To: design team
Subject: kick-off, bag depalletizing robot cell

Our service crews run granule intake in customers' plants, and we build the equipment ourselves. Today two people lift and cut 25 kg sacks all shift. We want a robot cell that takes full sacks off a pallet, cleans the dust off them and slits them over a hopper. The empty sack goes into a bin.

What it must do
- Empty 3 t of granules an hour.
- Take every sack by its middle. The pallet is 1,400 x 800 mm and 120 mm high, on three lengthwise runners 350 mm apart. It carries up to six layers of sacks of about 820 x 470 x 140 mm, 525 kg in all.
- Carry our own gripper on an ISO 9409-1-80-6-M8 flange. Gripper and sack weigh 50 kg, with their centre 200 mm off the flange. The suction face lies at the same 200 mm.

What it must fit
- A 5 x 5 m bay on a concrete floor, inside our own fence.
- A 400 V three-phase supply of 10 kW, and 6 bar air.
- A DN 100 suction line for the granules, and 125 and 160 mm dust extraction ducts.
- No floor unit over 500 kg, which is the limit of our site lifting gear.

Safety and cleanliness
- Any cutting tool must stand still within 3 s of an emergency stop.
- Wherever people work at the cell there is a stop button.
- Nothing that rusts may touch the granules.

Numbers and money
- We will build 40 cells a year.
- Parts and shop work should stay near €60,000 a cell, without control cabinet, gripper and fence.
- Crews repair on site, so drives and bearings must be catalogue items.

Processes and suppliers are open.

---

**Thirty seconds for each sack**

3 t/h in 25 kg sacks is 120 an hour, or 30 s each. In that time a sack is lifted, cleaned, slit and emptied. The worst load on the arm is 50 kg with its centre 200 mm off the flange. The worst reach is the far corner of the pallet's bottom layer.

**Three units round one arm**

Conveyor, cleaning line and hopper end to end would be 2.40 + 2.28 + 0.98 = 5.66 m long, too much for the bay. I stand them round one arm instead. With the arm's own pedestal that makes four separate floor units, which also keeps each within the lifting limit.

A four-axis palletizing arm would be cheaper, but it holds its flange level. One sack in each layer lies beyond what an upright hand reaches, so the hand must tilt. That takes a fifth axis, and a sixth lets the arm tip a slit sack sideways to empty it.

**The forearm's motor stays at the shoulder**

The shoulder is 920 mm above the floor. The lower arm is 900 mm long, and the wrist centre lies 614 mm from the elbow. About 70 kg sits beyond the elbow.

With a motor in the elbow, axis 2 would carry the forearm's moment as well. That is about 1,150 + 575 N m, plus 29.4 kg x 9.81 x 0.9 = 260 N m for the motor and reducer, or some 1,985 N m.

With a crank and rod, the forearm keeps its attitude while the lower arm turns. Axis 2 then feels (50 + 70) x 9.81 x 0.9, plus about 90 N m for the arm itself: 1,150 N m. A 3 kW motor through 201:1 gives 9.55 x 201 x 0.85 = 1,630 N m, and I rate the axis at 1,600.

A parallelogram locks when it lies flat, so the crank stays between 38° and 148° behind the lower arm. At 148° the 2,040 N m peak puts 2,040 / (0.15 x sin 148°) = 25.7 kN into the rod. A 28 x 4 mm tube, 900 mm between pins, buckles at 57 kN.

**The other five drives**

- Axis 1: 6.4 N m x 167 x 0.8 gives 850 N m. About 350 kg m² at full stretch, 196 of it the load's, then reaches 104°/s in 0.75 s.
- Axis 3: the load is 50 x 9.81 x 0.92, plus about 125 N m for the forearm, or 575 N m. It is rated at 680.
- Axes 4 and 5: 50 x 9.81 x 0.306 = 150 N m, plus 3 for the hand. They are rated at 157 and 155.
- Axis 6: 82 N m allows the load to hang 167 mm off its axis.

Axes 1 and 3 share one motor, axes 2 and 3 one reducer size and mount, and axes 4 to 6 one 750 W motor. This keeps the spares few and serves the price. The arm's six motors add up to 9.25 kW but do not all peak together, so the cell's supply is put at 8.3 kW.

**Castings where they pay, plate elsewhere**

At 40 a year a sand-casting pattern pays only for shapes that plate cannot give cheaply. These are the turret and elbow yoke in ductile iron and the lower arm in A356. They need draft, cores and machining stock.

The arm's beam is hollow with 8 mm walls. At its lower cable window the section modulus is about 105 cm³, so 4,000 N m gives 38 MPa. Whether the cast metal bears that in fatigue must still be worked out.

The pedestal is welded from laser- and plasma-cut S235. Its top is faced and bored after welding, because welding pulls the axis 1 seat out of true. Gear case and wrist are milled from 6061. The forearm is a steel tube welded between two hubs and finished as one piece.

**A slim wrist with its motors behind the elbow**

Motors in the wrist would load every axis behind them. All three sit behind the elbow, and two concentric shafts, mitre gears and toothed belts carry axes 5 and 6 forward. These shafts couple the axes, and the controller has to correct for that.

**Cleaning the sack while it is full**

Open rollers cannot carry a limp sack, so it is cleaned before it is slit. The arm lays it on the near table. It runs under two air knives in an extracted booth, out to the far table and back. The far table's centre is 1,889 mm from axis 1, out of the hand's normal reach, so the return is needed, and it gives a second pass. Two runs of 1,570 mm at 0.39 m/s take 8 s of the 30.

The rollers stand 4 mm above their rails, so a 470 mm sack may overhang them. The dust falls into a drawer.

**Slitting and drawing off**

A knife on the arm would have to share the flange with the gripper. I fix a 470 mm disc in the hopper instead, and the arm lowers the sack onto it. The disc runs at 1,400 x 60 / 100 = 840 rpm. A plain motor would let it coast, so its motor has a spring brake.

The funnel's sheets slope at 52° and 58°, and 45° in the corners. Below them a 100 mm pipe with a 96 mm bore takes 570 m³/h at 22 m/s. It lies in a wider tube that brings the air to the foot of the heap. All the sheet that granules touch is stainless.

**Stopping half a tonne in the right place**

Three lanes of rollers match the pallet's runners. The outer two are chain-driven, and guides leave 5 mm each side. Rolling drag of about 160 N on a 32 mm radius needs 5 N m, and the worm gearmotor gives 54. One photo-eye slows the pallet for the last 100 mm and a second stops it. Buffers stand 10 mm further on.

**Lines through turning joints**

The harness is gripped in the pedestal wall and in the turret. Between them it hangs in a loop of over a metre, which takes the ±170° of axis 1 as twist. At axis 2 a sleeve rolls in a trough and winds on a saddle. At the elbow it bends over the axis.

**Assembly and service**

The pedestal is closed first, then turret and reducer go on as one unit. Lower arm, shoulder drives, upper arm and rod follow. The arm's motors come off from outside. Motors, reducers and bearings are all catalogue items. Six buttons release the arm's brakes one by one.

**Check against the brief**

- 3 t/h: not shown. The suction and the 8 s on the rollers fit, but changing the pallet after every 21 sacks also eats into the 30 s. The whole cycle must be added up, then tested.
- 50 kg at 200 mm: met at rest on every axis. Axis 5 then holds with 153 / 100 = 1.5 of its motor's 2.4 N m. In motion its rated 155 N m leave only about 2 to spare, so this is the arm's tightest rating. That assumes an efficiency of 0.65, so moving the load isn't shown until the torque over a cycle is calculated.
- Every sack by its middle: missed until the gripper has a pivoting head. With the lower arm at its 95° stop the suction face gets to 1,848 mm from axis 1, tilted 59°. The bottom corner sack's middle lies at 1,772. With the conveyor 136 mm further out along its lanes it would lie at 1,872, beyond that reach. The gripper still needs a pivoting head for the farthest sack of each layer. It also needs one for the nearest sack in every second layer, which lies too close for an upright hand. That gripper is the buyer's, so I ask: can it have such a head within 50 kg and 200 mm, with its joint at most 80 mm above the suction face, so that it still gets to 1,800? A real stack, its bottom sacks pressed flat, must show whether the 28 mm to spare are enough, and the 120 mm left between its near corner, 520 from axis 1, and the shoulder motor, which swings at 400.
- Flange: met, with its full 100 mm rim. At 125° of tilt, for which the wrist's fork is cut, that rim would run 1 mm into the fork, so axis 5 stops at 120° either way.
- Bay: met, about 4.3 x 4.6 of the 5 x 5 m with a sack on the gripper at full swing.
- Supply: open. Of the 8.3 kW at 400 V, 7 are a guess for the arm, and the other motors' losses are left out. The true draw has to be set against the 10 kW. Air, DN 100 and both ducts have their connections.
- Unit mass: the arm is estimated at 350 kg and the cell at 910. A sum over the parts comes nearer 1,030. Even with all that surplus in the arm it stays under 500; to be weighed.
- Cutter stop: 0.25 kg m² x 88 rad/s / 12.5 N m = 1.8 s of the 3 allowed; to be tested. But the brake acts through the belt, and if that slips or breaks, the disc coasts. It needs a brake on its own shaft or another safeguard.
- Stop buttons: met at the loading end, hopper and booth, open at the bin. The hopper's also serves the arm's foot, 0.9 m away.
- Empty sacks: the bin isn't in the model yet. It needs a place in the bay, and a stop button.
- Dust: not shown. Both knives blow from above, so a way to clean the sack's underside has to be found.
- No rust: met by material. Paint can chip, so the hopper's sheets and the disc's clamps stay bare, and only the steel legs and brackets outside are painted. Granule dust would reach the drive side's steel bearing through the 1.5 mm gap round the disc's shaft, so a lip seal in a stainless plate closes it, as on the outer side. The bearing's own two screws hold that plate. Some 10 litres of granules stay in the duct and must be scooped out when the material changes. The duct's floor lies 1,600 - 533 = 1,067 mm below the hopper's rim, deeper than an arm reaches, so its back end is a lid with four screws, to scoop through.
- Exposed blade: missed. Its edge stands 10 mm above the rim, so the stop circuit keeps the fence gate locked until it stops. Even at rest it can cut whoever reaches in over the rim, or up through the duct's back end with its lid off, so it needs a rigid cover that goes on first. That cover must pass the hub and close round the lower edge too, with only 10 mm between disc and rim and 17 between disc and funnel. How it does so, what holds it and where it hangs while the cell works have to be worked out.
- Catalogue drives and bearings: met.
- €60,000: not costed; to be priced before release. Shared drive sizes, three castings only and welded plate serve it.

The model that follows doesn't have the disc's cover, a safeguard against a failed disc belt, the bin with its stop button or a way to clean the sack's underside, and that holds up its release.

design.py (build123d, millimetres) builds the pieces and their assembly, and ends with product, the parts list, where each made piece names the folder of its shop programs. Its other words: bodies: what moves as one, the first standing still; joins: how the copies of a body hold; joints: a tree, each at 0 in the pose drawn; stops: copies that meet at the end of a range; loops: pins that close a linkage; couples: gears, screws, belts and cables; cables: drawn only; order: each copy with the way it comes from, and how far; show: about six seconds of the product at work; stands: false if it is held, hung or bolted down; mounted: what a wall, door or bench holds; yearly: how many are made in a year; spec: the ratings, loads, sizes and flows of such a product; drives: what moves each axis; tools: tool points with their payload. Part 1 of 7:

FILE: design.py
"""Bag depalletizing cell: a six-axis parallelogram arm, a slitting hopper, a dust booth with roller tables and a pallet conveyor."""

import functools
import math

from build123d import *


# ---------------------------------------------------------------- axes and pose
SHOULDER_OUT, SHOULDER_UP = 160, 920
ARM_LENGTH = 900
FOREARM_UP, FOREARM_LENGTH = 240, 565
CRANK_LENGTH = 150
LEVER_ANGLE = 82  # of the elbow's lever, back from square to the forearm
HEADING, LEAN, DROOP, ROLL = 225, 22, 17, 25
CRANK_ANGLE = LEVER_ANGLE - LEAN - DROOP  # behind the lower arm
TURN_RANGE = 170  # of axis 1, either way from the hopper's side
ARM_RANGE, CRANK_RANGE = (-60, 95), (38, 148)  # of the lower arm, forward from upright; of the crank, behind the lower arm
PAYLOAD = 50

# ---------------------------------------------------------------- standard parts
PITCH = {3: 0.5, 4: 0.7, 5: 0.8, 6: 1, 8: 1.25, 10: 1.5, 12: 1.75, 16: 1.5, 18: 1, 24: 1.5}
TAP_DRILL = {3: 2.5, 4: 3.3, 5: 4.2, 6: 5, 8: 6.8, 10: 8.5, 12: 10.2, 16: 14.5, 18: 17, 24: 22.5}
CLEAR = {3: 3.4, 4: 4.5, 5: 5.5, 6: 6.6, 8: 9, 10: 11, 12: 13.5}
CAP_HEAD = {3: 5.5, 4: 7, 5: 8.5, 6: 10, 8: 13, 10: 16, 12: 18}  # ISO 4762
BUTTON_HEAD = {4: 7.6, 5: 9.5, 6: 10.5, 8: 14, 10: 17.5}  # ISO 7380
SUNK_HEAD = 2.24  # ISO 10642, times the thread
LOCK_NUT = {8: (13, 6.8, 9.2), 10: (16, 8.4, 11.4)}  # ISO 7040: across, hexagon, height
COUNTERBORE = {4: 8, 5: 10, 6: 11, 8: 14.5, 10: 17.5, 12: 20}
BEARINGS = {"6000": (10, 26, 8, 15.1), "6005": (25, 47, 12, 32), "6800": (10, 19, 5, 12.9), "6805": (25, 37, 7, 28.8),
            "6810": (50, 65, 7, 55), "3904": (20, 37, 13, 25), "5005": (25, 47, 30, 34.5), "32007": (35, 62, 18, 48), "SB208": (40, 80, 18, 52)}  # bore, outside, width, inner ring's outside
LOW_KEY = (8, 5, 3)  # DIN 6885-3, for hollow shafts
KEYS = {10: (3, 3, 1.8), 19: (6, 6, 3.5), 22: (6, 6, 3.5), 25: (8, 7, 4), 48: LOW_KEY}  # DIN 6885: width, height, depth in the shaft
CIRCLIPS, CIRCLIP_GROOVE, CIRCLIP_END = {10: (9.6, 1, 13.2), 25: (23.9, 1.2, 29.9), 48: (46.8, 1.5, 51.4)}, 1.3, 3  # DIN 471, and Seeger SW for 48: groove, thickness, outside; the groove's width; the shaft's end beyond the hub
SLIP, SLIDE, TIGHT, SNUG = 0.04, 0.02, 0.04, 0.01  # off a pilot; off the seat of a keyed hub or a clamped ring; on a ground pin; on a bearing's seat (m5, N7)
EASY = 0.1  # off a pilot where one side is milled on a weldment
LEAD, RING_EDGE = 0.5, 0.3  # chamfers: a lead-in, and the edge of a bearing ring
DOWEL, PLATE_DOWEL, WRIST_DOWEL = (8, 20), (6, 20), (6, 12)  # ISO 2338
DOWEL_HALF = WRIST_DOWEL[1] / 2
STOP_PIN, STOP_SLEEVE, STOP_GAP = (20, 60), (30, 25, 19.5), 0.1  # a ground pin in a polyurethane sleeve (outside, length, free bore), which just clears its stop at the end of the range
GREASE_PORT, NIPPLE_THREAD, BREATHER_THREAD = 8, 5.5, 8
WELD_GAP = 0.4  # on the diameter, for a piece that is welded into a cut hole
FACE_GROOVE = (2.7, 1.5)  # width and depth, for an O-ring of 2 mm cord between two faces
MARK_D, MARK_DEPTH = 3, 2
BULKHEAD, TOOL_SOCKET = (20, 24, 24), (12, 15, 14)  # panel fittings of the gripper's air and signals: thread, collar, thread's length

# ---------------------------------------------------------------- servo motors: square, body, flange, corner circle, pilot, pilot height, bolt circle, screw, shaft, shaft length, plugs
BASE_MOTOR = (130, 145, 12, 165, 110, 6, 145, 8, 22, 55, (78, 122))
SHOULDER_MOTOR = (130, 170, 12, 165, 110, 6, 145, 8, 22, 55, (95, 145))
ELBOW_MOTOR = BASE_MOTOR
WRIST_MOTOR = (80, 140, 8, 104, 70, 3, 90, 5, 19, 35, (75, 118))
PLUG_HEIGHT, SHAFT_SHOULDER = 18, 3

# ---------------------------------------------------------------- pedestal
PED_X, PED_W, PED_D, PED_TOP = 28, 368, 316, 505
FLOOR_W, FLOOR_D, FLOOR_T, ANCHOR_EDGE, JACK_APART = 430, 396, 25, 17, 42
WALL, SHELF_T, SHELF_TOP, TOP_T = 10, 12, 160, 24
PLINTH_H, WALL_H = SHELF_TOP - SHELF_T - FLOOR_T, PED_TOP - TOP_T - SHELF_TOP
PLINTH_INSET, SLOT_PITCH, SLOT_W, SLOT_FOOT = 10, 142, 36, 25
HATCH_W, HATCH_H, HATCH_T = 274, 304, 4
HATCH_WINDOW, HATCH_DROP, HATCH_PITCH = (230, 248), 20, 112  # the window and the screws stay below the gear room
SUMP_Z, SUMP_T, SUMP_SEAL, DRAIN_Z = 425, 12, (68, 85, 10), 450  # the floor of axis 1's gear room
GEARBOX_NECK, GEARBOX_NOSE, NOSE_FOOT, NOSE_ROOM = 84, 60, 105, 68  # the bevel gearbox's nose stands in a hole of that floor
NOSE_FLANGE, NOSE_SEAL, NOSE_O_RING = (118, 136, 10), (GEARBOX_NOSE, 80, 8), 90  # shut that hole from below
NOSE_SCREWS, NOSE_THREAD = [(x * 52, y * 61) for x in (-1, 1) for y in (-1, 1)], 7.5
FILLER_AT = (165, 107)
INLET1_Y = 70  # of the grease nipple beside the drain
MOTOR1_X, MOTOR1_Z, MOTOR1_SEAT = 125, 300, (152, 190, 1)
GEARBOX_SCREWS, GEARBOX_SUNK, GEARBOX_DOWEL = [(57, 33), (-57, -33)], 6.5, (-57, 33)  # the screws hold the bevel gearbox while its motor is off, and the dowel sets its pinion's centre distance
BOX_X, BOX_Z, BOX_W, BOX_H, BOX_D, BOX_T = -55, 309, 166, 338, 62.5, 1.5
LID_T, LID_LAP, POST_LENGTH, GASKET = 2, 1.5, 65, (7, 6)  # the pillars stop the lid with its foam squeezed by a third
BOX_POSTS, PILLAR_THREAD = [(0, 157), (0, -138), (-71, 40), (71, 0)], 6
HARNESS_AT, BASE_CABLES_AT, AIR_INLET_X = (-10, -42), (45, -105), -35  # the two cable seals in the box's back, and the air port in its floor
SOCKET_AT, SOCKET, SOCKET_CUT, SOCKET_SCREWS = (-19, -116), (93, 43, 27), (65, 35), (83, 32)  # Han 10 B
BOX_EARTH, LUG_T, LUG_LENGTH = (-50, 22), 0.8, 18
BOND_AT, LID_EARTH, EARTH_STUD = (30, 15), (45, -50), (10, 5.5, 0.8)  # the ends of the lid's earth lead; its stud: length, foot, foot's thickness
RELEASE_YS, RELEASE_D, RELEASE_BODY, RELEASE_STROKE = [55 + 20 * k for k in range(6)], 12, 16, 1.5  # brake release buttons
BOARD_AT, BOARD, BOARD_T, BOARD_LIFT = (4, 88), (126, 104), 1.6, 8
BOARD_HOLES = [(x * (BOARD[0] / 2 - 5), y * (BOARD[1] / 2 - 5)) for x in (-1, 0, 1) for y in (-1, 1)]
BOARD_POSTS = [(BOARD_AT[0] + x, BOARD_AT[1] + y) for x, y in BOARD_HOLES]
BRAKE_TERMINALS, BOARD_INLET, BOARD_SIGNALS, BOARD_BACKUP = [(15 * k, -45) for k in (-3, -2, -1, 1, 2, 3)], (-44, 45), (0, 30), (46, 44)
BOARD_CELL, CELL_FIXING = (15, 29), (10.4, 27.4)  # the holder's plus pin, and its fixing holes from there
BOARD_RELEASES = [(x, 0) for x, y in BRAKE_TERMINALS]

# ---------------------------------------------------------------- axis 1
FLANGE_D, FLANGE_FLATS, FLANGE_T, FLANGE_PILOT, FLANGE_PCD = 350, 310, 30, 260, 326
BOSS_D, BOSS_TOP, SEAT1 = 298, 55, 33
RING_T, RING_BORE, RING_PCD = 15, 274, 286
R1_FLANGE, R1_PILOT, R1_PCD, R1_OUT, R1_OUT_PCD, R1_FACE = 250, 199, 226, 170, 130, 39  # RV-100C size
R1_INPUT, R1_INPUT_PCD, R1_INPUT_END, R1_RATIO = 95, 84, -74, 36.75
M1, WHEEL1_Z, PINION1_Z, WHEEL1_W, PINION1_W = 2.5, 82, 18, 22, 25
PINION1_UP = 143  # above the motor's axis
SLEEVE_D, SLEEVE_SEAT, SLEEVE_BORE, SLEEVE_DOWN = 68, 64, 58, 155
FLANGE_O_RING, CASE_O_RING, TURRET_O_RING = 265, 240, 150  # under the base flange, the reducer's case and the turret
GALLERY, GALLERY_TOP, GALLERY_GAP = (106, 76), 30, 3  # a ring of air in the turret's foot, which takes up the warm grease's growth, and the way in to it
GRIPPER = 7  # the user's gripper counts as the seventh axis
HARNESS = {1: (10, 6), 2: (10, 6), 3: (10, 6), 4: (8, 6), 5: (8, 6), 6: (8, 6), GRIPPER: (10, 6)}  # axis: its power and encoder cable, or air hose and signal cable
HARNESS_PCD, GRIPPER_LINES = 38, ((-3.5, 0), (7, 0))
STOP1_Z, STOP1_DEPTH = 20, 30  # of the stop pin in the turret's foot
STOP_PLATE, STOP_FINGER, STOP_SCREW_X = (110, 106, 25), (24, 36), 38  # width, height, thickness
RECESS = 3  # depth of a pilot

# ---------------------------------------------------------------- turret and shoulder
TURRET_Z = PED_TOP + SEAT1 + R1_FACE - RECESS
AXIS2 = (SHOULDER_OUT, SHOULDER_UP - TURRET_Z)
DISC_D, DISC_T = 272, 40
CHEEK_IN, CHEEK_OUT, CHEEK_SEAT, CHEEK_R = 91, 116, 119, 125
CHEEK_FRONT, CHEEK_REAR, WEB_TOP, WEB_T, KNEE = 64, -70, 226, 14, (-28, 240)
LIFT_HOLE = (-38, 196)
CABLE_HOLES = {1: (60, 156), -1: (2, 190)}  # in the near and the far cheek
TROUGH_ENDS, TROUGH_Z, TROUGH_W, TROUGH_WALLS, TROUGH_T = (-10, 225), 56, 44, (60, 30), 2  # on the far cheek, for the harness's rolling loop
TROUGH_SCREWS, TROUGH_THREAD = [(5, 101), (70, 101)], 12
STOP2_R, STOP2_ANGLE = 138, 200  # of the stop pin in the near cheek, from axis 2
R2_FLANGE, R2_PILOT, R2_PCD, R2_OUT, R2_OUT_PCD, R2_LENGTH, R2_FLANGE_T = 238, 202, 222, 180, 140, 104, 21  # RV-160N size
R2_FACE = CHEEK_SEAT + R2_FLANGE_T - R2_LENGTH
R2_SCREW_SEAT, R2_RATIO, R3_RATIO = 72, 201, 125.21
MOUNT_T, MOUNT_D, MOUNT_BORE, MOUNT_H, MOUNT_PCD, MOUNT_PILOT, MOUNT_COVER_T = 10, 196, 172, 65, 184, 8, 3
MOTOR_TURN = 120  # the shoulder motors' plugs point down and back
MOUNT_PORTS = [(0, 73), (0, -73)]  # grease inlet and outlet, under the mount's cover
DRAFT = 1

# ---------------------------------------------------------------- lower arm, crank and rod
HUB_D, HUB_HALF, HUB_BORE, HUB_WEB = 240, 88, 210, 18
SLOT_FAR, SLOT_ANGLES = -43, (26, 196)
LUG_FROM, LUG_TOP, LUG_W = 60, 146, (15, 37)  # the stop lugs on the hub: from the middle plane, from the axis, width at tip and root
BUFFER_D, BUFFER_STUD, BUFFER_Y, BUFFERS = 25, 8, -29, ((123, 10), (773, 8))  # on the beam's back, for the crank and the elbow's lever: height, thickness
INSERT = 16  # outer thread of the steel inserts in the hub, which strips at twice the 35 kN that its screw is tightened to
BEAM_HALF, BEAM_EDGE, BEAM_WALL = 58, 16, 8
BEAM_FOOT, BEAM_HEAD = (70, 76, -54), (ARM_LENGTH, 38, -38)  # height, front, rear
HOLLOW, WINDOWS, WINDOW_D, BUNDLE_PCD = (135, 840), (235, 740), 50, 27
CONDUIT_D, CONDUIT_PCD, CONDUIT_Y, LOOP_X = 30, 18, -71, 180  # the sleeve round the lines where they cross axes 2 and 3; its loop's plane and middle
CLIP_D, CLIP_W, CLIP_REACH, CLIP_T = 34, 20, 26, 2  # its clips
BEAM_CLIPS = (((-8, 160), 20, 140), ((13, 800), 40, 180))  # on the beam's far side: screw, pillar's length, bearing of the ring
SADDLE_R, SADDLE_T, SADDLE_W, SADDLE_Y, SADDLE_FROM, SADDLE_ARC, SHIELD_R = 120.7, 2, 36, -51, 28, 182, 178  # on the hub, from this angle behind the beam
SADDLE_SCREWS, SADDLE_SCREW_Z, SADDLE_THREAD = (5, 177), 9, 10
RIB_TOP, RIB_W, RIB_H = 520, 12, 5
EYE_D, CUP_GRIP = 100, 0.06  # aluminium lets go as it warms, so the taper bearings' cups sit tighter than in steel
LEVER_FACE, LEVER_T, LEVER_R, CRANK_D = -17, 22, 28, 194
ROD_D, ROD_WALL, ROD_EYE_D, ROD_W, ROD_SHANK = 28, 4, 56, 30, 75
PIN_D, PIN_COLLAR, WASHER_D, WASHER_T = 25, 31, 50, 5

# ---------------------------------------------------------------- elbow; the train behind the forearm is measured along it from the elbow's axis
YOKE_IN, YOKE_OUT, YOKE_R, YOKE_TOP, YOKE_HALF, BRIDGE_T, LEDGE_T = 61, 92, 54, 100, 113, 28, 20
TRUNNION_D, TRUNNION_T, TRUNNION_PILOT, TRUNNION_PCD = 96, 8, 56, 78
SEAL_RING_T, SHIM_T = 0.3, 0.5  # the shims are chosen from 0.1 to 1 to preload the taper bearings
CASE_REAR, CASE_FRONT, CASE_HALF, CASE_CROWN, CASE_WALL = -86, -8, 94, 22, 16
CASE_KNEE, CASE_NECK, FOOT_T = -70, (66, -112), 18
FOOT_Y, FOOT_SCREWS = 103, (-76, -57, -37, -18)
FOOT_CLIP, FOOT_CLIP_THREAD = (-47, 110), 10  # on the foot's far end
PLATE_T, PLATE_BORE, ADAPTER_T = 12, 60, 24
PLATE_SCREWS = [(s * y, z) for s in (-1, 1) for y, z in ((86, 26), (58, 85), (62, -103))]
PLATE_DOWELS = [(s * (CASE_HALF - CASE_WALL / 2), -30) for s in (-1, 1)]
CASE_INLET, CASE_OUTLET = (0, -80), (-10, -40)  # for grease, in the motor plate and in the case's far side
BRACKET_AT, BRACKET, BRACKET_T, BRACKET_SCREWS = (36, -62), (56, 24, 38), 2, [(-18, 0), (18, 0)]  # carries the gripper's outlets, on the far side
OUTLET_XS, OUTLET_UP = (12, -15), 22
MOTOR_FACE = CASE_REAR - PLATE_T - ADAPTER_T
TRAIN_R, MODULES = 54, {4: 1, 5: 1.5, 6: 1.5}
TRAIN = {4: (330, 33, 75, -45), 5: (210, 36, 36, -65), 6: (90, 36, 36, -81)}  # axis: motor's bearing angle, pinion, wheel, wheel's rear face
WHEEL_W, PINION_HUB, SEAL = 12, 30, (30, 42, 7)
PINION_NOSE = (24, 1.5)  # bears on the rotor's shoulder alone, and holds the hub off the motor's face
FLOAT, SPRING_ROOM, WAVE_SPRING = 0.02, 2, (36.5, 31.5, 0.4, 2.4)  # the bend tube's rear bearing slides in its seat; its spring: outside, bore, strip, height
R4_FLANGE, R4_PILOT, R4_PCD, R4_FLANGE_T, R4_OUT, R4_OUT_PCD, R4_FACE, R4_INPUT, R4_RATIO = 176, 147, 162, 20, 130, 112, 64, 48, 36.57  # RV-27C size
R4_INPUT_END = 5.5  # beyond the roll wheel, for its circlip
COWL_D, COWL_H, COWL_BORE = 188, 73, 144

# ---------------------------------------------------------------- forearm and wrist; wrist sizes are from the wrist's centre
TUBE_D, TUBE_WALL, TUBE_SEAT, SPIGOT = 88.9, 4, 82.5, 8
ROOT_D, ROOT_T, ROOT_LENGTH, COLLAR_D = 140, 28, 50, 92
NECK_D, NECK_T, NECK_LENGTH, NECK_PILOT = 98, 22, 44, 62
NECK_PCD, NECK_GRIP, NECK_THREAD = 80, 36, 16  # the neck's screws go in from the fork
WRIST_R, WRIST_REAR, WRIST_NEAR, WRIST_FAR, WRIST_EDGE = 67, -144, 92, -70, 17
FORK, WRIST_SWING, BEND_RANGE, CROSS = 49, 125, 120, -102  # the fork is cut for the swing; axis 5 stops at the range, where the flange's rim clears it
R5_FLANGE, R5_PILOT, R5_PCD, R5_SEAT, R5_OUT, R5_OUT_PCD, R5_RATIO = 126, 102, 114, 66, 80, 36, 100  # flat strain wave size 40
R6_FLANGE, R6_PILOT, R6_PCD, R6_SEAT, R6_OUT, R6_OUT_PCD, R6_FACE, R6_RATIO = 107, 67, 96, 52, 66, 36, 91, 80  # strain wave size 25 with a square flange
R5_DOWEL, R6_DOWEL = (-33, 0), (-27, 0)
WRIST_PORT, TILT_PORT_Y, PORT_THREAD, HOSE_PAD = (-116, 33), 13, 14.5, [(-115, 58), (-85, 58)]  # underneath: grease ports, and threads for the clip of the gripper's hose
TILT_HALF, TILT_R, TILT_BORE, TILT_WEB = 47, 44, 52, 30
TOOL_D, TOOL_T, TOOL_PCD, TOOL_PILOT = 100, 18, 80, 50  # ISO 9409-1-80-6-M8
CART_D, CART_LENGTH, CART_FLANGE, CART_FLANGE_T, COVER_PCD = 50, 47, 75, 4, 68
COVER_T, COVER_R, COVER_REAR_R, COVER_POCKET, COVER_POCKET_R, COVER_SUNK = 22, 63, 40, 19, 26, 4.5
BIG_MITRE, SMALL_MITRE = (1.5, 30, 7, 23, 37, 45), (1, 28, 5, 11.5, 20, 23)  # module, teeth, face, front, hub, back
SPINDLE_D, SPINDLE_IN, SPINDLE_OUT = 10, 11.5, 18
PULLEY_TEETH, PULLEY_D, PULLEY_W, BELT_W, BELT_T = 28, 43.4, 18, 12, 2  # HTD 5M
TENSIONER_AT, TENSIONER_THROW = (-60, 35.2), 6  # 30 degrees either way make the belt's path 344.3 to 346.1
INNER_TUBE, INNER_SEAT, INNER_SHAFT = (28, 14), 25, 12
APEX = FOREARM_LENGTH + CROSS
TUBE_END, SHAFT_END = APEX - SMALL_MITRE[5], APEX - SMALL_MITRE[3]

# ---------------------------------------------------------------- hopper
HOPPER_AT, HOPPER_W, HOPPER_D, HOPPER_H = (1197, -165), 980, 1226, 1600
LEG, LEG_T, RIM_H, SKIN = 80, 5, 320, 3
APEX_Z, DUCT_D, DUCT_Z, DUCT_ENDS = 500, 280, 670, (-610, 380)
DUCT_FLANGE, DUCT_GASKET_T = (290, 8), 2  # for the lid on the duct's back end: side, thickness
IN_X, IN_Y, FUNNEL_H = HOPPER_W / 2 - LEG_T - SKIN, HOPPER_D / 2 - LEG_T - SKIN, HOPPER_H - RIM_H - APEX_Z
SAW_Y, SAW_Z, SAW_SHAFT, SAW_ENDS = 360, 1375, 40, (-547, 498)
BLADE_D, BLADE_T, BLADE_BEVEL, CLAMP_D, CLAMP_T, SAW_HUB, SAW_HUB_T, SAW_PCD = 470, 3, 12, 350, 6, (80, 130, 40), 10, 105
SAW_MOTOR_Z, SAW_PLATE_W, SAW_PULLEYS, SAW_PULLEY_W, SAW_PULLEY_OUT, PULLEY_HUB = 790, 220, (100, 60), 22, 40, (52, 30)
SAW_EARTH = (92, -60)
GUSSET = (700, 1000, 60)  # its foot, its knee on the funnel, its width below
PIPE_D, PIPE_T, PIPE_ENDS = 100, 2, (-400, -50)  # the suction probe in the duct: its pipe
AIR_TUBE_D, AIR_TUBE_Z, AIR_TUBE_ENDS, PARTITION_Y = 140, -60, (-280, 70), -260  # and the tube round it
POT_D, POT_H, POT_PCD, POT_THREAD, POT_SEAL, POT_LIP = 106, 30, 93, 11, (SAW_SHAFT, 55, 7), 2  # shuts the outer bearing off from the granules
SEAL_PLATE = (150, 80, 10)  # does so on the drive side, with the same seal: length, height, thickness
POT_BEARING, POT_HOLE = (*BEARINGS["SB208"][:3], 34), 60  # its long inner ring stands out through the wall
HOPPER_BUTTON = (-350, 1340)  # an emergency stop on the side toward the arm
ANCHOR_LUG, ANCHOR_HOLE = (36, 22, 15, 6), 12  # width, reach, end radius, thickness
GUARD = (170, 740, 62, 25)  # width, length, depth, foot
BIG_UNIT, SMALL_UNIT = (40, 100, 119, 38, 13, 14, 15.5), (25, 60, 75, 25.5, 8, 10, 10)  # FLCTEY40 and UFL005: bore, body, screws apart, height, flange, hole, ear

# ---------------------------------------------------------------- booth and tables
BOOTH_AT, BOOTH_W, BOOTH_D, BOOTH_H, BOOTH_T, BOOTH_LIP = (-628, 1254), 810, 646, 1760, 2, 20
HOOD_H, HOOD_ANGLE = 140, 60
DOOR_W, DOOR_Z = 566, (1000, 1640)
TOP_SPIGOT, SIDE_SPIGOT, SIDE_SPIGOT_Z = (125, 145), (160, 78), 780
STRIPS, CURTAIN_Z, CURTAIN_SCREWS = 14, (1150, 1680), (-240, -80, 80, 240)
KNIVES, KNIFE_Z, PORT = (-194, 194), 1480, (13.16, 1.337, 8)  # each blows onto a roller; the port is G1/4: diameter, pitch, length
TABLE_PITCH, TABLE_L, TABLE_W, TABLE_H, POST, BEAM = 785, 706, 504, 1015, 45, (40, 80)
STRETCHER_Z = 155
TRAY_W, TRAY_H, TRAY_T, TRAY_PLAY, RUNNER, RUNNER_T = 596, 53, 1.5, 1.5, 30, 3  # the dust drawer
DRAWER_SLOT, DRAWER_FRONT, HANDLE_UP, HANDLE = (612, 66), (640, 92), 28, (120, 36, 10)  # the handle: centres, height, rod
PANEL_Z, PANEL_WINDOW, PANEL_LAP = 1060, (660, 420), 24  # the service panel in the booth's back
STOP_BUTTON_Z, STOP_BOX, STOP_STROKE, STOP_BOX_SCREWS = 1400, (68, 53), 4, [(-42, 0), (42, 0)]
BUTTON_PLATE = (110, 80, 6)
BOOTH_EARTH, TABLE_EARTH, BOOTH_LUG_X = (-345, 110), 270, 200
RAIL_H, RAIL_LIP, RAIL_T, RAIL_SCREWS = 105, 30, 3, (-243, 243)
ROLLERS, ROLLER_PITCH, ROLLER_D, ROLLER_Z, ROLLER_GAP = (7, 9, 7), 97, 50, 84, 6
BOOTH_RAIL_L = 2 * TABLE_PITCH - TABLE_L - 8  # the middle table's rails reach through both windows
ROLLER_SPAN = TABLE_W - 2 * RAIL_LIP
DRUM_STUD, DRUM_COLLAR, BELT_HEAD, LINK_BELT = (12, 14), 22, (43, 16), (2.2, 4.7)  # the middle roller of each table is a drum motor, and belts behind the front rail lead on from it
RIVET_NUT = (9, 14, 6)  # diameter, length, start of the thread

# ---------------------------------------------------------------- pallet conveyor
LINE_AT, LINE_ANGLE, LANE_PITCH = (-1693, -2060), 28.7, 350
LANE_W, LANE_T, LANE_H, GUIDE_H, GUIDE_LIP, LANE_END = 130, 4, 106, 165, 25, 60
WHEELS, WHEEL_PITCH, WHEEL_D, WHEEL_Z, HEAD_D, HEAD_W = 20, 120, 64, 80, 32, 12
CHAIN_PITCH, CHAIN_ROLLER, CHAIN_PLATE, CHAIN_INSIDE, CHAIN_W = 8, 5, 7.1, 3, 8.6  # ISO 606 05B-1
SPROCKET_TEETH, SPROCKET_TIP, SPROCKET_W, SPROCKET_NECK = 16, 44, 2.8, 6
CHAIN_R = CHAIN_PITCH / 2 / math.sin(math.pi / SPROCKET_TEETH)
LANE_L = (WHEELS - 1) * WHEEL_PITCH + 2 * LANE_END
LANE_IN = LANE_W - 2 * LANE_T
DECK_Z, DECK_T, DECK_RIB_T, DECK_WINDOW = 104.5, 3, 2, 50
DECK_HOLES, DECK_HOLE_D, MIDDLE_POSTS = 25, 10, ((0, 1), (9, -1), (18, 1))
COVER_FROM, COVER_END, HEAD_NOTCH = 44.5, 56, (16, 5)  # an outer deck's strip over its chain: from the lane's middle, beyond the end axles; room for the gearmotor's screws
RIB_NOTCH, END_NOTCH = WHEEL_D + 4, (9, 25)  # round a roller; an end roller's is longer, and leans in under the deck by this angle
LANE_ANCHORS = (-960, 240, 960)  # from a lane's middle, in bays without a post
DECK_POST_D, DECK_THREAD, DECK_RIB_Y, TAKE_UP = 16, 13, 38, 10  # the last roller's slots take up the chain
SENSOR_Z, SENSOR, LINE_EARTH = 122, (18, 42, 50), (330, 30)  # in the far guide: diameter, thread, length
STRIP, STRIP_Z, STRIP_PITCH, LIP_NOTCH = (2370, 20, 6), 147, 540, (8, 12)  # the guides' wear strips: length, height, thickness
LINE_SHAFT, GEARMOTOR_PCD, GEARMOTOR_OUT, ROLLER_PIN = 25, 70, 90, (6, 60)
PALLET, PALLET_X = (1400, 800, 120), 1075
PALLET_STOP, CREEP = 540, 100
END_STOP, END_BUFFER, END_BUFFER_AT = (28, 157, 10), 15, (6, 140)  # its leg's width, height, thickness
STOP_POST_AT, STOP_POST_H, POST_FOOT, POST_ANCHORS = (440, 660), 540, (120, 120, 6), 90  # carries the emergency stop of the loading end
BAG, LAYERS = (820, 470, 140), 6


# ================================================================ helpers
UP, DOWN, FRONT, BACK, LEFT, RIGHT = (0, 0, 1), (0, 0, -1), (0, -1, 0), (0, 1, 0), (-1, 0, 0), (1, 0, 0)


def sin(a):
    return math.sin(math.radians(a))


def cos(a):
    return math.cos(math.radians(a))


def polar(r, a):
    return r * cos(a), r * sin(a)


def ring(count, pcd, start=0.0):
    return [polar(pcd / 2, start + 360 * k / count) for k in range(count)]


def top(z):
    return Plane.XY.offset(z)


def under(z):
    return Plane((0, 0, z), (1, 0, 0), (0, 0, -1))


def near(y):
    """Faces +Y; its second axis is -Z."""
    return Plane((0, y, 0), (1, 0, 0), (0, 1, 0))


def far(y):
    """Faces -Y; its second axis is +Z."""
    return Plane((0, y, 0), (1, 0, 0), (0, -1, 0))


def ahead(x):
    return Plane.YZ.offset(x)


def behind(x):
    return Plane((x, 0, 0), (0, -1, 0), (-1, 0, 0))


def corners(steps):
    """The (r, z) corners of a half section given as (diameter, z) or (diameter, z, chamfer)."""
    points, out = [Vector(s[0] / 2, s[1]) for s in steps], []
    for k, (p, s) in enumerate(zip(points, steps)):
        out += [p + (points[j % len(points)] - p).normalized() * s[2] for j in (k - 1, k + 1)] if len(s) > 2 else [p]
    return [(p.X, p.Y) for p in out]


def outline(points, plane=Plane.XY):
    """A face with these corners; (x, y, radius) rounds one."""
    face = Face(Wire.make_polygon([(p[0], p[1], 0) for p in points]))
    for p in points:
        if len(p) > 2:
            face = face.fillet_2d(p[2], [min(face.vertices(), key=lambda v: math.dist((v.X, v.Y), p[:2]))])
    return plane * (face if face.normal_at().Z > 0 else -face)


def turn(steps, plane=Plane.XY, mode=Mode.ADD):
    """Revolves a half section about the plane's normal."""
    revolve(plane * outline(corners(steps), Plane.XZ), Axis(plane.origin, plane.z_dir), mode=mode)


def tube(outside, inside, z0, z1):
    return [(inside, z0), (outside, z0), (outside, z1), (inside, z1)]


def drill(plane, spots, d, depth, mode=Mode.SUBTRACT):
    with Locations(*[plane.location * Pos(*p) for p in spots]):
        Cylinder(d / 2, depth, align=(Align.CENTER, Align.CENTER, Align.MAX), mode=mode)


def tap(plane, spots, m, depth):
    """Blind threads, with the tap drill three pitches deeper."""
    drill(plane, spots, m, depth)
    drill(plane, spots, TAP_DRILL[m], depth + 3 * PITCH[m])


def counterbore(plane, spots, m, depth, sunk):
    drill(plane, spots, CLEAR[m], depth)
    drill(plane, spots, COUNTERBORE[m], sunk)


def seat(plane, spot, d, depth):
    """A bore with a lead-in."""
    mouth = Plane(plane.location * Pos(*spot))
    turn([(0, 0), (d + 2 * LEAD, 0), (d, -LEAD), (d, -depth), (0, -depth)], mouth, Mode.SUBTRACT)


def groove_walls(bore):
    """The outer and inner diameter of the face groove for an O-ring of this bore."""
    return bore + 2 + FACE_GROOVE[0], bore + 2 - FACE_GROOVE[0]


def face_groove(plane, spot, bore):
    turn(tube(*groove_walls(bore), -FACE_GROOVE[1], 0), Plane(plane.location * Pos(*spot)), Mode.SUBTRACT)


def sector(inner, outer, t, angle):
    """Part of a flat ring, anticlockwise from +X."""
    revolve(outline([(inner, 0), (outer, 0), (outer, t), (inner, t)], Plane.XZ), Axis.Z, angle)


def zero_marks(marks):
    """Dimples, each given by its spot and the way out of it. The two across a joint stand in line at that axis's zero."""
    for at, out in marks:
        drill(Plane(at, z_dir=out).offset(1), [(0, 0)], MARK_D, MARK_DEPTH + 1)


def block(x0, x1, y0, y1, z0, z1, mode=Mode.ADD):
    with Locations((x0, y0, z0)):
        Box(x1 - x0, y1 - y0, z1 - z0, align=Align.MIN, mode=mode)


def key_body(d, z0, z1, mode, size=None):
    """A round-ended key on the +X side of a shaft, or its seat."""
    width, height, depth = size or KEYS[d]
    with BuildSketch(ahead(d / 2 - depth)) as slot:
        with Locations((0, (z0 + z1) / 2)):
            SlotOverall(z1 - z0, width, rotation=90)
    extrude(slot.sketch, height, mode=mode)


def keyway_top(d):
    width, height, depth = KEYS[d]
    return d / 2 - depth + height + 0.2


def keyway(d, z0, z1):
    block(0, keyway_top(d), -KEYS[d][0] / 2, KEYS[d][0] / 2, z0, z1, Mode.SUBTRACT)


def tangent(point, centre, r, side):
    """Where a line from the point touches a circle; side 1 leaves the circle on its left."""
    angle = math.degrees(math.atan2(point[1] - centre[1], point[0] - centre[0]) + side * math.acos(r / math.dist(point[:2], centre)))
    return centre[0] + r * cos(angle), centre[1] + r * sin(angle)


def lobe(points, centre, r, plane=Plane.XY):
    """A face that runs anticlockwise through the points and closes round a circle."""
    with BuildSketch() as shape:
        add(outline([*points, tangent(points[-1], centre, r, 1), centre, tangent(points[0], centre, r, -1)]))
        with Locations(centre):
            Circle(r)
    return plane * shape.face()


def fold(plane, half, t, r, angle, length, flare=0.0):
    """Adds a bend and a leg to a sheet. The plane lies on the sheet's underside, X along the edge and Y outward. Gives the plane at the leg's end."""
    pivot = Axis(plane.from_local_coords((0, 0, t + r if angle > 0 else -r)), plane.x_dir * math.copysign(1, angle))
    revolve(plane * outline([(-half, 0), (half, 0), (half, t), (-half, t)], Plane.XZ), pivot, abs(angle))
    swing = Location(pivot.position) * Location((0, 0, 0), pivot.direction, abs(angle)) * Location(-pivot.position)
    leg = Plane(swing * plane.location)
    extrude(outline([(-half, 0), (half, 0), (half + flare, length), (-half - flare, length)], leg), t)
    return Plane(leg.location * Pos(0, length))


def edge(angle, distance):
    """The plane for a fold on the side of a flat sheet that lies at this angle."""
    return Plane(Rot(0, 0, angle - 90) * Pos(0, distance))


def flank(m, z, r, backlash):
    """Half the angle that an involute tooth of 20 degrees fills at radius r."""
    involute = lambda a: math.tan(a) - a
    return math.degrees((math.pi / 2 - backlash / m) / z + involute(math.radians(20)) - involute(math.acos(min(1, m * z / 2 * cos(20) / r))))


def backlash(m):
    return 0.04 * m


def teeth(m, z, plane):
    """A spur gear's face, with a tooth on +X."""
    root, tip = m * (z / 2 - 1.25), m * (z / 2 + 1)
    start = max(root, m * z / 2 * cos(20))
    radii = [start + (tip - start) * k / 4 for k in range(5)]
    edges = []
    for k in range(z):
        mid, following = 360 * k / z, 360 * (k + 1) / z
        up, down = ([polar(r, mid + s * flank(m, z, r, backlash(m))) for r in radii] for s in (-1, 1))
        foot = flank(m, z, start, backlash(m))
        edges += [Edge.make_spline([Vector(p) for p in up]), Edge.make_three_point_arc(up[-1], polar(tip, mid), down[-1]), Edge.make_spline([Vector(p) for p in down]),
                  Edge.make_three_point_arc(polar(root, mid + foot), polar(root, (mid + following) / 2), polar(root, following - foot))]
        if start > root:
            edges += [Edge.make_line(polar(root, mid - foot), up[0]), Edge.make_line(down[0], polar(root, mid + foot))]
    face = Face(Wire(edges))
    return plane * (face if face.normal_at().Z > 0 else -face)


def cut_teeth(m, z, z0, z1):
    """Hobs the teeth into a blank between z0 and z1."""
    with BuildSketch() as gaps:
        Circle(m * (z / 2 + 3))
        add(teeth(m, z, Plane.XY), mode=Mode.SUBTRACT)
    extrude(top(z0) * gaps.face(), z1 - z0, dir=(0, 0, 1), mode=Mode.SUBTRACT)


def meshed(bearing, wheel_turn, wheel, pinion):
    """How far a pinion is turned to mesh with its wheel, from which it lies at this bearing."""
    return bearing + 180 + 180 / pinion + (bearing - wheel_turn) * wheel / pinion


def band(r0, r1, length, t, width):
    """A belt or chain round two wheels, the second on +X."""
    slant = math.degrees(math.asin((r0 - r1) / length))
    with BuildPart() as part:
        with BuildSketch():
            for grow, mode in ((t, Mode.ADD), (0, Mode.SUBTRACT)):
                a, b = polar(r0 + grow, 90 - slant), Vector(polar(r1 + grow, 90 - slant)) + Vector(length, 0)
                with BuildLine():
                    Line(a, b)
                    ThreePointArc(b, (length + r1 + grow, 0), (b.X, -b.Y))
                    Line((b.X, -b.Y), (a[0], -a[1]))
                    ThreePointArc((a[0], -a[1]), (-r0 - grow, 0), a)
                make_face(mode=mode)
        extrude(amount=width)
    return part.part


def turned(steps, plane=Plane.XY):
    with BuildPart() as part:
        turn(steps, plane)
    return part.part


def plate(w, h, t, holes=()):
    """A flat plate about the origin; holes are (spots, diameter)."""
    with BuildPart() as part:
        block(-w / 2, w / 2, -h / 2, h / 2, 0, t)
        for spots, d in holes:
            drill(top(t), spots, d, t)
    return part.part


def window(plane, spot, w, h, depth, r=6):
    with BuildSketch(plane) as opening:
        with Locations(spot):
            RectangleRounded(w, h, r)
    extrude(opening.sketch, -depth, mode=Mode.SUBTRACT)


# ================================================================ standard parts
def hex_socket(z, across, depth):
    with BuildSketch(top(z)) as hexagon:
        RegularPolygon(across / 2, 6, major_radius=False)
    extrude(hexagon.sketch, -depth, mode=Mode.SUBTRACT)


@functools.cache
def cap(m, length):
    """ISO 4762."""
    with BuildPart() as part:
        turn([(0, -length), (m, -length, min(0.6, 0.12 * m)), (m, 0), (CAP_HEAD[m], 0), (CAP_HEAD[m], m, 0.08 * m), (0, m)])
        hex_socket(m, {3: 2.5, 4: 3, 5: 4, 6: 5, 8: 6, 10: 8, 12: 10}[m], 0.55 * m)
    return part.part


@functools.cache
def button(m, length):
    """ISO 7380."""
    head = BUTTON_HEAD[m]
    with BuildPart() as part:
        turn([(0, -length), (m, -length, min(0.6, 0.12 * m)), (m, 0), (head, 0), (head, 0.08 * m), (0.9 * head, 0.22 * m), (0.8 * m, 0.53 * m), (0, 0.53 * m)])
        hex_socket(0.53 * m, {4: 2.5, 5: 3, 6: 4, 8: 5, 10: 6}[m], 0.33 * m)
    return part.part


def countersunk(m, length):
    """ISO 10642."""
    head = SUNK_HEAD * m
    with BuildPart() as part:
        turn([(0, -length), (m, -length, min(0.6, 0.12 * m)), (m, (m - head) / 2), (head, 0), (0, 0)])
        hex_socket(0, 4, 2.5)
    return part.part


@functools.cache
def grub(m, length):
    """ISO 4026."""
    with BuildPart() as part:
        turn([(0, -length), (m, -length, min(0.6, 0.12 * m)), (m, 0), (0, 0)])
        hex_socket(0, m / 2, m / 2)
    return part.part


def dowel(d, length):
    return turned([(0, 0), (d, 0, 0.1 * d), (d, length, 0.1 * d), (0, length)])


def lip_seal(bore, outside, width):
    """DIN 3760."""
    return turned([(bore, 0), (outside, 0), (outside, width), (outside - 3, width), (outside - 3, 2), (bore + 3, 2), (bore + 3, width - 2), (bore, width - 2)])


def make_nipple():
    """DIN 71412 A."""
    with BuildPart() as part:
        add(thin_nut(2, 9, 3))
        turn([(0, -NIPPLE_THREAD), (GREASE_PORT, -NIPPLE_THREAD, 0.6), (GREASE_PORT, 0), (5, 0), (5, 5.5), (6.5, 7), (4.5, 9.5), (0, 9.5)])
    return part.part


def make_breather():
    with BuildPart() as part:
        add(thin_nut(3, 11, 4))
        turn([(3, -BREATHER_THREAD), (GREASE_PORT, -BREATHER_THREAD, 0.6), (GREASE_PORT, 4), (10, 4), (10, 12, 1), (0, 12), (0, 10), (3, 10)])
        drill(ahead(5), [(0, 7)], 2, 10)
    return part.part


def panel_fitting(size, bore):
    """Passes a hose or a cable through a wall."""
    thread, collar, length = size
    return turned([(bore, -length), (thread, -length, LEAD), (thread, 0), (collar, 0), (collar, 4, LEAD), (0.8 * collar, 4), (0.8 * collar, 16, 1), (bore, 16)])


def thin_nut(d, across, t):
    with BuildPart() as part:
        with BuildSketch():
            RegularPolygon(across / 2, 6, major_radius=False)
            Circle(d / 2, mode=Mode.SUBTRACT)
        extrude(amount=t)
    return part.part


def lock_nut(m):
    across, hexagon, height = LOCK_NUT[m]
    with BuildPart() as part:
        add(thin_nut(m, across, hexagon))
        turn([(m, hexagon), (across - 1, hexagon), (across - 1, height, 1), (m, height)])
    return part.part


def make_earth_lug():
    """A ring terminal."""
    with BuildPart() as part:
        extrude(lobe([(LUG_LENGTH, -2), (LUG_LENGTH, 2)], (0, 0), 4), LUG_T)
        drill(ahead(LUG_LENGTH), [(0, 2.6)], 5, 9, Mode.ADD)
        drill(top(LUG_T), [(0, 0)], 4.3, LUG_T)
    return part.part


def make_earth_stud():
    """ISO 13918 PT."""
    length, foot, t = EARTH_STUD
    return turned([(0, 0), (foot, 0), (foot, t), (4, t), (4, length, 0.4), (0, length)])


def make_clip():
    """DIN 3016; z = 0 is the face that it is screwed to, and its ring lies on +X. Its lining is drawn as one with it, simplified."""
    with BuildPart() as part:
        with BuildSketch(far(0)):
            add(outline([(-8, 0), (CLIP_REACH, 0), (CLIP_REACH, CLIP_T), (-8, CLIP_T)]))
            with Locations((CLIP_REACH, CLIP_D / 2)):
                Circle(CLIP_D / 2)
                Circle(CONDUIT_D / 2, mode=Mode.SUBTRACT)
        extrude(amount=CLIP_W / 2, both=True)
        drill(top(CLIP_T), [(0, 0)], CLEAR[6], CLIP_T)
    return part.part


@functools.cache
def inner_ring(name):
    bore, outside, width, race = BEARINGS[name]
    return turned([(bore, 0, RING_EDGE), (race, 0), (race, width), (bore, width, RING_EDGE)])


@functools.cache
def outer_ring(name):
    """With its balls or rollers and seals."""
    bore, outside, width, race = BEARINGS[name]
    land = outside - (race - bore)
    return turned([(land, 0), (outside, 0, RING_EDGE), (outside, width, RING_EDGE), (land, width), (land, width - 0.3), (race + 0.1, width - 0.3), (race + 0.1, 0.3), (land, 0.3)])


def roller_rings(name, ribs):
    """A roller bearing's inner ring, with a rib at +Z or at both ends, and its outer ring with the rollers."""
    bore, outside, width, race = BEARINGS[name]
    low, high, track, land = 3 * (ribs - 1), width - 3, race - 4, race + 1
    return (turned([(bore, 0, RING_EDGE), *([(race, 0), (race, low)] if low else []), (track, low), (track, high), (race, high), (race, width), (bore, width, RING_EDGE)]),
            turned([(land, 0), (outside, 0, RING_EDGE), (outside, width, RING_EDGE), (land, width), (land, high - 0.05), (track + 0.1, high - 0.05), (track + 0.1, low + 0.05), (land, low + 0.05)]))


@functools.cache
def make_key(d, length, size=None):
    with BuildPart() as part:
        key_body(d, 0, length, Mode.ADD, size)
    return part.part


def make_circlip(d):
    """z = 0 lies against the hub."""
    groove, t, outside = CIRCLIPS[d]
    with BuildPart() as part:
        turn(tube(outside, groove, -t, 0))
        block(0, outside, -0.06 * d, 0.06 * d, -t, 0, Mode.SUBTRACT)
    return part.part


def spacer(m, across, length, stud, bore):
    """A hexagon pillar with a stud below and a thread above."""
    with BuildPart() as part:
        with BuildSketch():
            RegularPolygon(across / 2, 6, major_radius=False)
        extrude(amount=length)
        drill(top(0), [(0, 0)], m, stud, Mode.ADD)
        drill(top(length), [(0, 0)], m, bore)
    return part.part


def motor_screws(size):
    return ring(4, size[6], 45)


def motor_square(size, grow=0.0):
    with BuildSketch() as shape:
        Rectangle(size[0] + 2 * grow, size[0] + 2 * grow)
        Circle(size[3] / 2 + grow, mode=Mode.INTERSECT)
    return shape.face()


def rotor_section(size, gap):
    """Shaft, magnets, brake disc and encoder disc."""
    square, length, shaft = size[0], size[1], size[8]
    steps = [(shaft + 6, 0.14), (0.52 * square, 0.6), (shaft, 0.68), (0.62 * square, 0.72), (shaft, 0.85), (0.35 * square, 0.88)]
    points, z = [], SHAFT_SHOULDER if not gap else size[5]
    for k, (d, part) in enumerate(steps):
        end = -round(part * length) + (gap if k % 2 == 0 else -gap)
        points += [(round(d) + 2 * gap, z), (round(d) + 2 * gap, end)]
        z = end
    return [*points, (0, z)]


@functools.cache
def make_motor(size, part_of="all"):
    """An AC servo with brake and encoder; its face is z = 0 and its two keyed plugs stand on +X. The "shield" is the bright front end."""
    square, length, flange, circle, pilot, proud, pcd, m, shaft, reach, plugs = size
    with BuildPart() as part:
        extrude(motor_square(size), -length)
        drill(top(proud), [(0, 0)], pilot - SLIP, proud, Mode.ADD)
        drill(top(0), motor_screws(size), CLEAR[m], flange)
        for a in (45, 135, 225, 315):
            relief = pcd / 2 * cos(45) - CAP_HEAD[m] / 2 - 1.5
            extrude(outline([(relief, relief, 5), (square, relief), (square, square), (relief, square)], Plane(Rot(0, 0, a - 45) * Pos(0, 0, -flange))), -length, mode=Mode.SUBTRACT)
        for z, d in zip(plugs, (0.2 * square, 0.16 * square)):
            drill(ahead(square / 2 + PLUG_HEIGHT), [(0, -z)], round(d), PLUG_HEIGHT, Mode.ADD)
        turn([(0, proud), *rotor_section(size, 0.05)], mode=Mode.SUBTRACT)
        if part_of != "all":
            split(bisect_by=top(-ADAPTER_T), keep=Keep.TOP if part_of == "shield" else Keep.BOTTOM)
    return part.part


@functools.cache
def make_rotor(size):
    shaft, reach = size[8:10]
    with BuildPart() as part:
        turn([(0, reach), (shaft, reach, LEAD), (shaft, SHAFT_SHOULDER), *rotor_section(size, 0)])
        key_body(shaft, 8, reach - 3, Mode.ADD)
        drill(top(reach), [(0, 0)], 6, 18)
    return part.part


# ================================================================ pedestal: plates welded into a box
ANCHORS = [(x * (FLOOR_W / 2 - ANCHOR_EDGE), y * (FLOOR_D / 2 - ANCHOR_EDGE)) for x in (-1, 0, 1) for y in (-1, 0, 1) if x or y]
JACKS = [(x * (FLOOR_W / 2 - ANCHOR_EDGE - dx), y * (FLOOR_D / 2 - ANCHOR_EDGE - dy)) for x in (-1, 1) for y in (-1, 1) for dx, dy in ((JACK_APART, 0), (0, JACK_APART))]  # threads for levelling screws
HATCH_SCREWS = [(x * (HATCH_W + HATCH_WINDOW[0]) / 4, y * HATCH_PITCH - HATCH_DROP) for x in (-1, 1) for y in (-1, 0, 1)]
FLANGE_SCREWS = [polar(FLANGE_PCD / 2, a + s * 11) for a in (45, 135, 225, 315) for s in (-1, 1)]
WALL_Z = SHELF_TOP + WALL_H / 2
MOTOR1_AT = (MOTOR1_X - PED_X, MOTOR1_Z - WALL_Z)
SHELF_HOLE, SHELF_HOLE_D, SHELF_CABLES = (-30, -95), 40, (-7, 7)  # for the base motor's cables


def make_floor_plate():
    return plate(FLOOR_W, FLOOR_D, FLOOR_T, [(ANCHORS, 14), (JACKS, 10)])


def make_plinth_face():
    with BuildPart() as part:
        with BuildSketch():
            Rectangle(PED_W, PLINTH_H)
            with Locations(*[(x * SLOT_PITCH, PLINTH_H / 2) for x in (-1, 0, 1)]):
                SlotOverall(2 * (PLINTH_H - SLOT_FOOT), SLOT_W, rotation=90, mode=Mode.SUBTRACT)
        extrude(amount=WALL)
    return part.part


def make_plinth_side():
    return plate(PED_D - 2 * WALL, PLINTH_H, WALL)


def make_shelf():
    return plate(PED_W, PED_D, SHELF_T, [([SHELF_HOLE], SHELF_HOLE_D)])


def on_box(spots):
    """Where spots of the connector box lie on the front wall."""
    return [(BOX_X - PED_X + x, BOX_Z - WALL_Z + y) for x, y in spots]


def round_motor(spots):
    return [(MOTOR1_AT[0] + x, MOTOR1_AT[1] + y) for x, y in spots]

def make_front_wall():
    """The pillars' threads are blind, so that no grease reaches the box."""
    with BuildPart() as part:
        add(plate(PED_W, WALL_H, WALL, [(on_box([HARNESS_AT]), SLEEVE_BORE), (on_box([BASE_CABLES_AT]), SHELF_HOLE_D), (on_box([BOX_EARTH, BOND_AT]), 4)]))
        window(top(WALL), MOTOR1_AT, *MOTOR1_SEAT, 12)
        seat(top(WALL - MOTOR1_SEAT[2]), MOTOR1_AT, BASE_MOTOR[4], WALL)
        drill(top(WALL), round_motor(motor_screws(BASE_MOTOR)), CLEAR[8], WALL)
        counterbore(top(WALL), round_motor(GEARBOX_SCREWS), 5, WALL, GEARBOX_SUNK)
        drill(top(WALL), round_motor([GEARBOX_DOWEL]), DOWEL[0], WALL)
        tap(top(WALL), on_box(BOX_POSTS), 5, PILLAR_THREAD)
        tap(top(WALL), on_box(BOARD_POSTS), 3, PILLAR_THREAD)
    return part.part


def make_back_wall():
    return plate(PED_W, WALL_H, WALL)


def make_side_wall():
    return plate(PED_D - 2 * WALL, WALL_H, WALL, [([(0, DRAIN_Z - WALL_Z)], 24), ([(INLET1_Y, DRAIN_Z - WALL_Z)], GREASE_PORT)])


def make_sump_floor():
    """Shuts the grease room of axis 1 off from the cables."""
    half = PED_W / 2 - HATCH_T - WALL
    with BuildPart() as part:
        block(PED_X - half, PED_X + half, WALL - PED_D / 2, PED_D / 2 - WALL, 0, SUMP_T)
        drill(top(SUMP_T), [(0, 0)], SLEEVE_D + 8, SUMP_T)
        seat(top(SUMP_T), (0, 0), *SUMP_SEAL[1:])
        drill(top(SUMP_T), [(MOTOR1_X, 0)], NOSE_ROOM, SUMP_T)
        face_groove(under(0), (MOTOR1_X, 0), NOSE_O_RING)
        tap(under(0), [(MOTOR1_X + x, y) for x, y in NOSE_SCREWS], 5, NOSE_THREAD)
    return part.part


def make_nose_flange():
    """Its seal centres it on the gearbox's nose, wherever the floor was welded, and its screws then clamp it in their wide holes.."""
    length, width, t = NOSE_FLANGE
    with BuildPart() as part:
        with BuildSketch():
            RectangleRounded(length, width, 6)
        extrude(amount=t)
        drill(top(t), [(0, 0)], GEARBOX_NOSE + 2, t)
        seat(top(t), (0, 0), *NOSE_SEAL[1:])
        drill(top(t), NOSE_SCREWS, CLEAR[6], t)
    return part.part


def make_hatch_wall():
    with BuildPart() as part:
        add(plate(PED_D - 2 * WALL, WALL_H, WALL, [(HATCH_SCREWS, 6)]))
        window(top(WALL), (0, -HATCH_DROP), *HATCH_WINDOW, WALL, 15)
    return part.part


def make_hatch():
    with BuildPart() as part:
        with BuildSketch():
            RectangleRounded(HATCH_W, HATCH_H, 4)
        extrude(amount=HATCH_T)
        drill(top(HATCH_T), HATCH_SCREWS, CLEAR[6], HATCH_T)
    return part.part


def make_top_plate():
    """Its origin is on axis 1."""
    with BuildPart() as part:
        block(PED_X - PED_W / 2, PED_X + PED_W / 2, -PED_D / 2, PED_D / 2, 0, TOP_T)
        seat(top(TOP_T), (0, 0), FLANGE_PILOT, TOP_T)
        drill(top(TOP_T), FLANGE_SCREWS, 10, TOP_T)
        drill(top(TOP_T), [FILLER_AT], 24, TOP_T)
        face_groove(top(TOP_T), (0, 0), FLANGE_O_RING)
    return part.part


def make_filler_plug():
    """DIN 908 M24 x 1.5; the first fill of axis 1 is poured in through the top plate, and the room is drained through the side wall."""
    with BuildPart() as part:
        turn([(0, -14), (24, -14, 1), (24, 0), (29, 0), (29, 4, 0.5), (0, 4)])
        hex_socket(4, 12, 8)
    return part.part


# ================================================================ connector box
SOCKET_Z, LID_Z = BOX_D / 2, BOX_T + POST_LENGTH
LID = (BOX_W + 2 * LID_LAP, BOX_H + 2 * LID_LAP)
SOCKET_SPOTS = [(x * SOCKET_SCREWS[0] / 2, y * SOCKET_SCREWS[1] / 2) for x in (-1, 1) for y in (-1, 1)]
CLINCH_HOLE = 5.4


def make_box():
    """An open tray; its back is z = 0. Beads of sealer close its corners and its joint with the pedestal."""
    bend = 2 * BOX_T
    with BuildPart() as part:
        add(plate(BOX_W - 2 * bend, BOX_H - 2 * bend, BOX_T, [(BOX_POSTS, CLEAR[5]), ([BOX_EARTH, BOND_AT], CLEAR[4]), (BOARD_POSTS, CLEAR[3])]))
        for angle, across, along in ((0, BOX_W, BOX_H), (90, BOX_H, BOX_W), (180, BOX_W, BOX_H), (270, BOX_H, BOX_W)):
            fold(edge(angle, across / 2 - bend), along / 2 - bend, BOX_T, BOX_T, 90, BOX_D - bend)
        drill(top(BOX_T), [HARNESS_AT], SLEEVE_BORE + 4, BOX_T)
        drill(top(BOX_T), [BASE_CABLES_AT], SHELF_HOLE_D + 1, BOX_T)
        drill(far(-BOX_H / 2), [(AIR_INLET_X, SOCKET_Z)], BULKHEAD[0] + 0.5, BOX_T)
        for y in SOCKET_AT:
            window(behind(-BOX_W / 2), (-y, SOCKET_Z), *SOCKET_CUT, BOX_T, 2)
            drill(behind(-BOX_W / 2), [(dx - y, SOCKET_Z + dy) for dx, dy in SOCKET_SPOTS], CLINCH_HOLE, BOX_T)
        drill(behind(-BOX_W / 2), [(-y, SOCKET_Z) for y in RELEASE_YS], RELEASE_D + 0.3, BOX_T)
    return part.part


def make_box_lid():
    with BuildPart() as part:
        with BuildSketch():
            RectangleRounded(*LID, 3)
        extrude(amount=LID_T)
        drill(top(LID_T), BOX_POSTS, CLEAR[5], LID_T)
    return part.part


def make_lid_gasket():
    """At its free thickness."""
    width, t = GASKET
    with BuildPart() as part:
        with BuildSketch():
            RectangleRounded(*LID, 3)
            RectangleRounded(LID[0] - 2 * width, LID[1] - 2 * width, 3, mode=Mode.SUBTRACT)
        extrude(amount=t)
    return part.part


def make_socket():
    """Han 10 B bulkhead housing with its gasket and keyed insert, the contacts simplified."""
    with BuildPart() as part:
        with BuildSketch():
            RectangleRounded(*SOCKET[:2], 4)
        extrude(amount=4)
        with BuildSketch():
            RectangleRounded(SOCKET_CUT[0] + 4, SOCKET[1], 4)
        extrude(amount=SOCKET[2])
        with BuildSketch():
            RectangleRounded(SOCKET_CUT[0] - 2, SOCKET_CUT[1] - 2, 2)
        extrude(amount=-14)
        window(top(SOCKET[2]), (0, 0), SOCKET_CUT[0] - 2, SOCKET_CUT[1], 12, 2)
        drill(top(SOCKET[2] - 12), [(x * 11, y * 7) for x in range(-2, 3) for y in (-1, 1)], 3, 9)
        drill(top(4), SOCKET_SPOTS, CLEAR[4], 4)
    return part.part


def make_clinch_nut():
    return turned([(4, -0.9), (CLINCH_HOLE, -0.9), (CLINCH_HOLE, 0), (7.9, 0), (7.9, 2), (4, 2)])


def make_release_body():
    """A panel push button."""
    floor = -3 - RELEASE_STROKE
    return turned([(0, -RELEASE_BODY), (RELEASE_D, -RELEASE_BODY, LEAD), (RELEASE_D, 0), (15, 0), (15, 2, LEAD), (8.1, 2), (8.1, -1), (9.6, -1), (9.6, floor), (0, floor)])


def make_release_cap():
    return turned([(0, -3), (9.5, -3), (9.5, -1), (8, -1), (8, 4, LEAD), (0, 4)])


def make_brake_board():
    """Six brake drivers and the encoders' backup cell."""
    with BuildPart() as part:
        add(plate(*BOARD, BOARD_T, [(BOARD_HOLES + [(BOARD_CELL[0] + x, BOARD_CELL[1]) for x in CELL_FIXING], 3.2)]))
    return part.part


# ================================================================ axis 1
# Spur pair and reducer share one closed room of fluid grease, 5.4 litres from the sump floor to the turret. The nipple low in the room's side is pumped until the grease
# stands at the reducer's top, 27 under the breather's thread
BASE_FLANGE = [(R1_PILOT, -6, LEAD), (FLANGE_PILOT - EASY, -6, 1), (FLANGE_PILOT - EASY, 0), (FLANGE_D, 0, LEAD), (FLANGE_D, FLANGE_T, 2), (BOSS_D, FLANGE_T), (BOSS_D, BOSS_TOP, LEAD),
               (R1_FLANGE + 2, BOSS_TOP, 1), (R1_FLANGE + 2, SEAT1), (R1_PILOT, SEAT1, 1)]
DUST_RING = [(RING_BORE, 0, LEAD), (BOSS_D, 0, LEAD), (BOSS_D, RING_T, 1), (RING_BORE, RING_T, LEAD)]
WHEEL1 = [(70, 10, LEAD), (170, 10), (170, 0, 1), (M1 * (WHEEL1_Z + 2), 0), (M1 * (WHEEL1_Z + 2), WHEEL1_W), (R1_INPUT, WHEEL1_W, LEAD), (R1_INPUT, WHEEL1_W - RECESS), (70, WHEEL1_W - RECESS, LEAD)]
PINION1 = [(22, 0, LEAD), (M1 * (PINION1_Z + 2), 0), (M1 * (PINION1_Z + 2), PINION1_W), (22, PINION1_W, LEAD)]
END_WASHER = [(CLEAR[6], 0), (28, 0, 0.3), (28, 3, LEAD), (CLEAR[6], 3)]
SLEEVE = [(SLEEVE_BORE, -SLEEVE_DOWN, 1.5), (SLEEVE_D, -SLEEVE_DOWN, 1.5), (SLEEVE_D, GALLERY_GAP), (SLEEVE_SEAT + 2 * TIGHT, GALLERY_GAP), (SLEEVE_SEAT + 2 * TIGHT, DISC_T - RECESS, LEAD), (SLEEVE_BORE, DISC_T - RECESS, 1.5)]
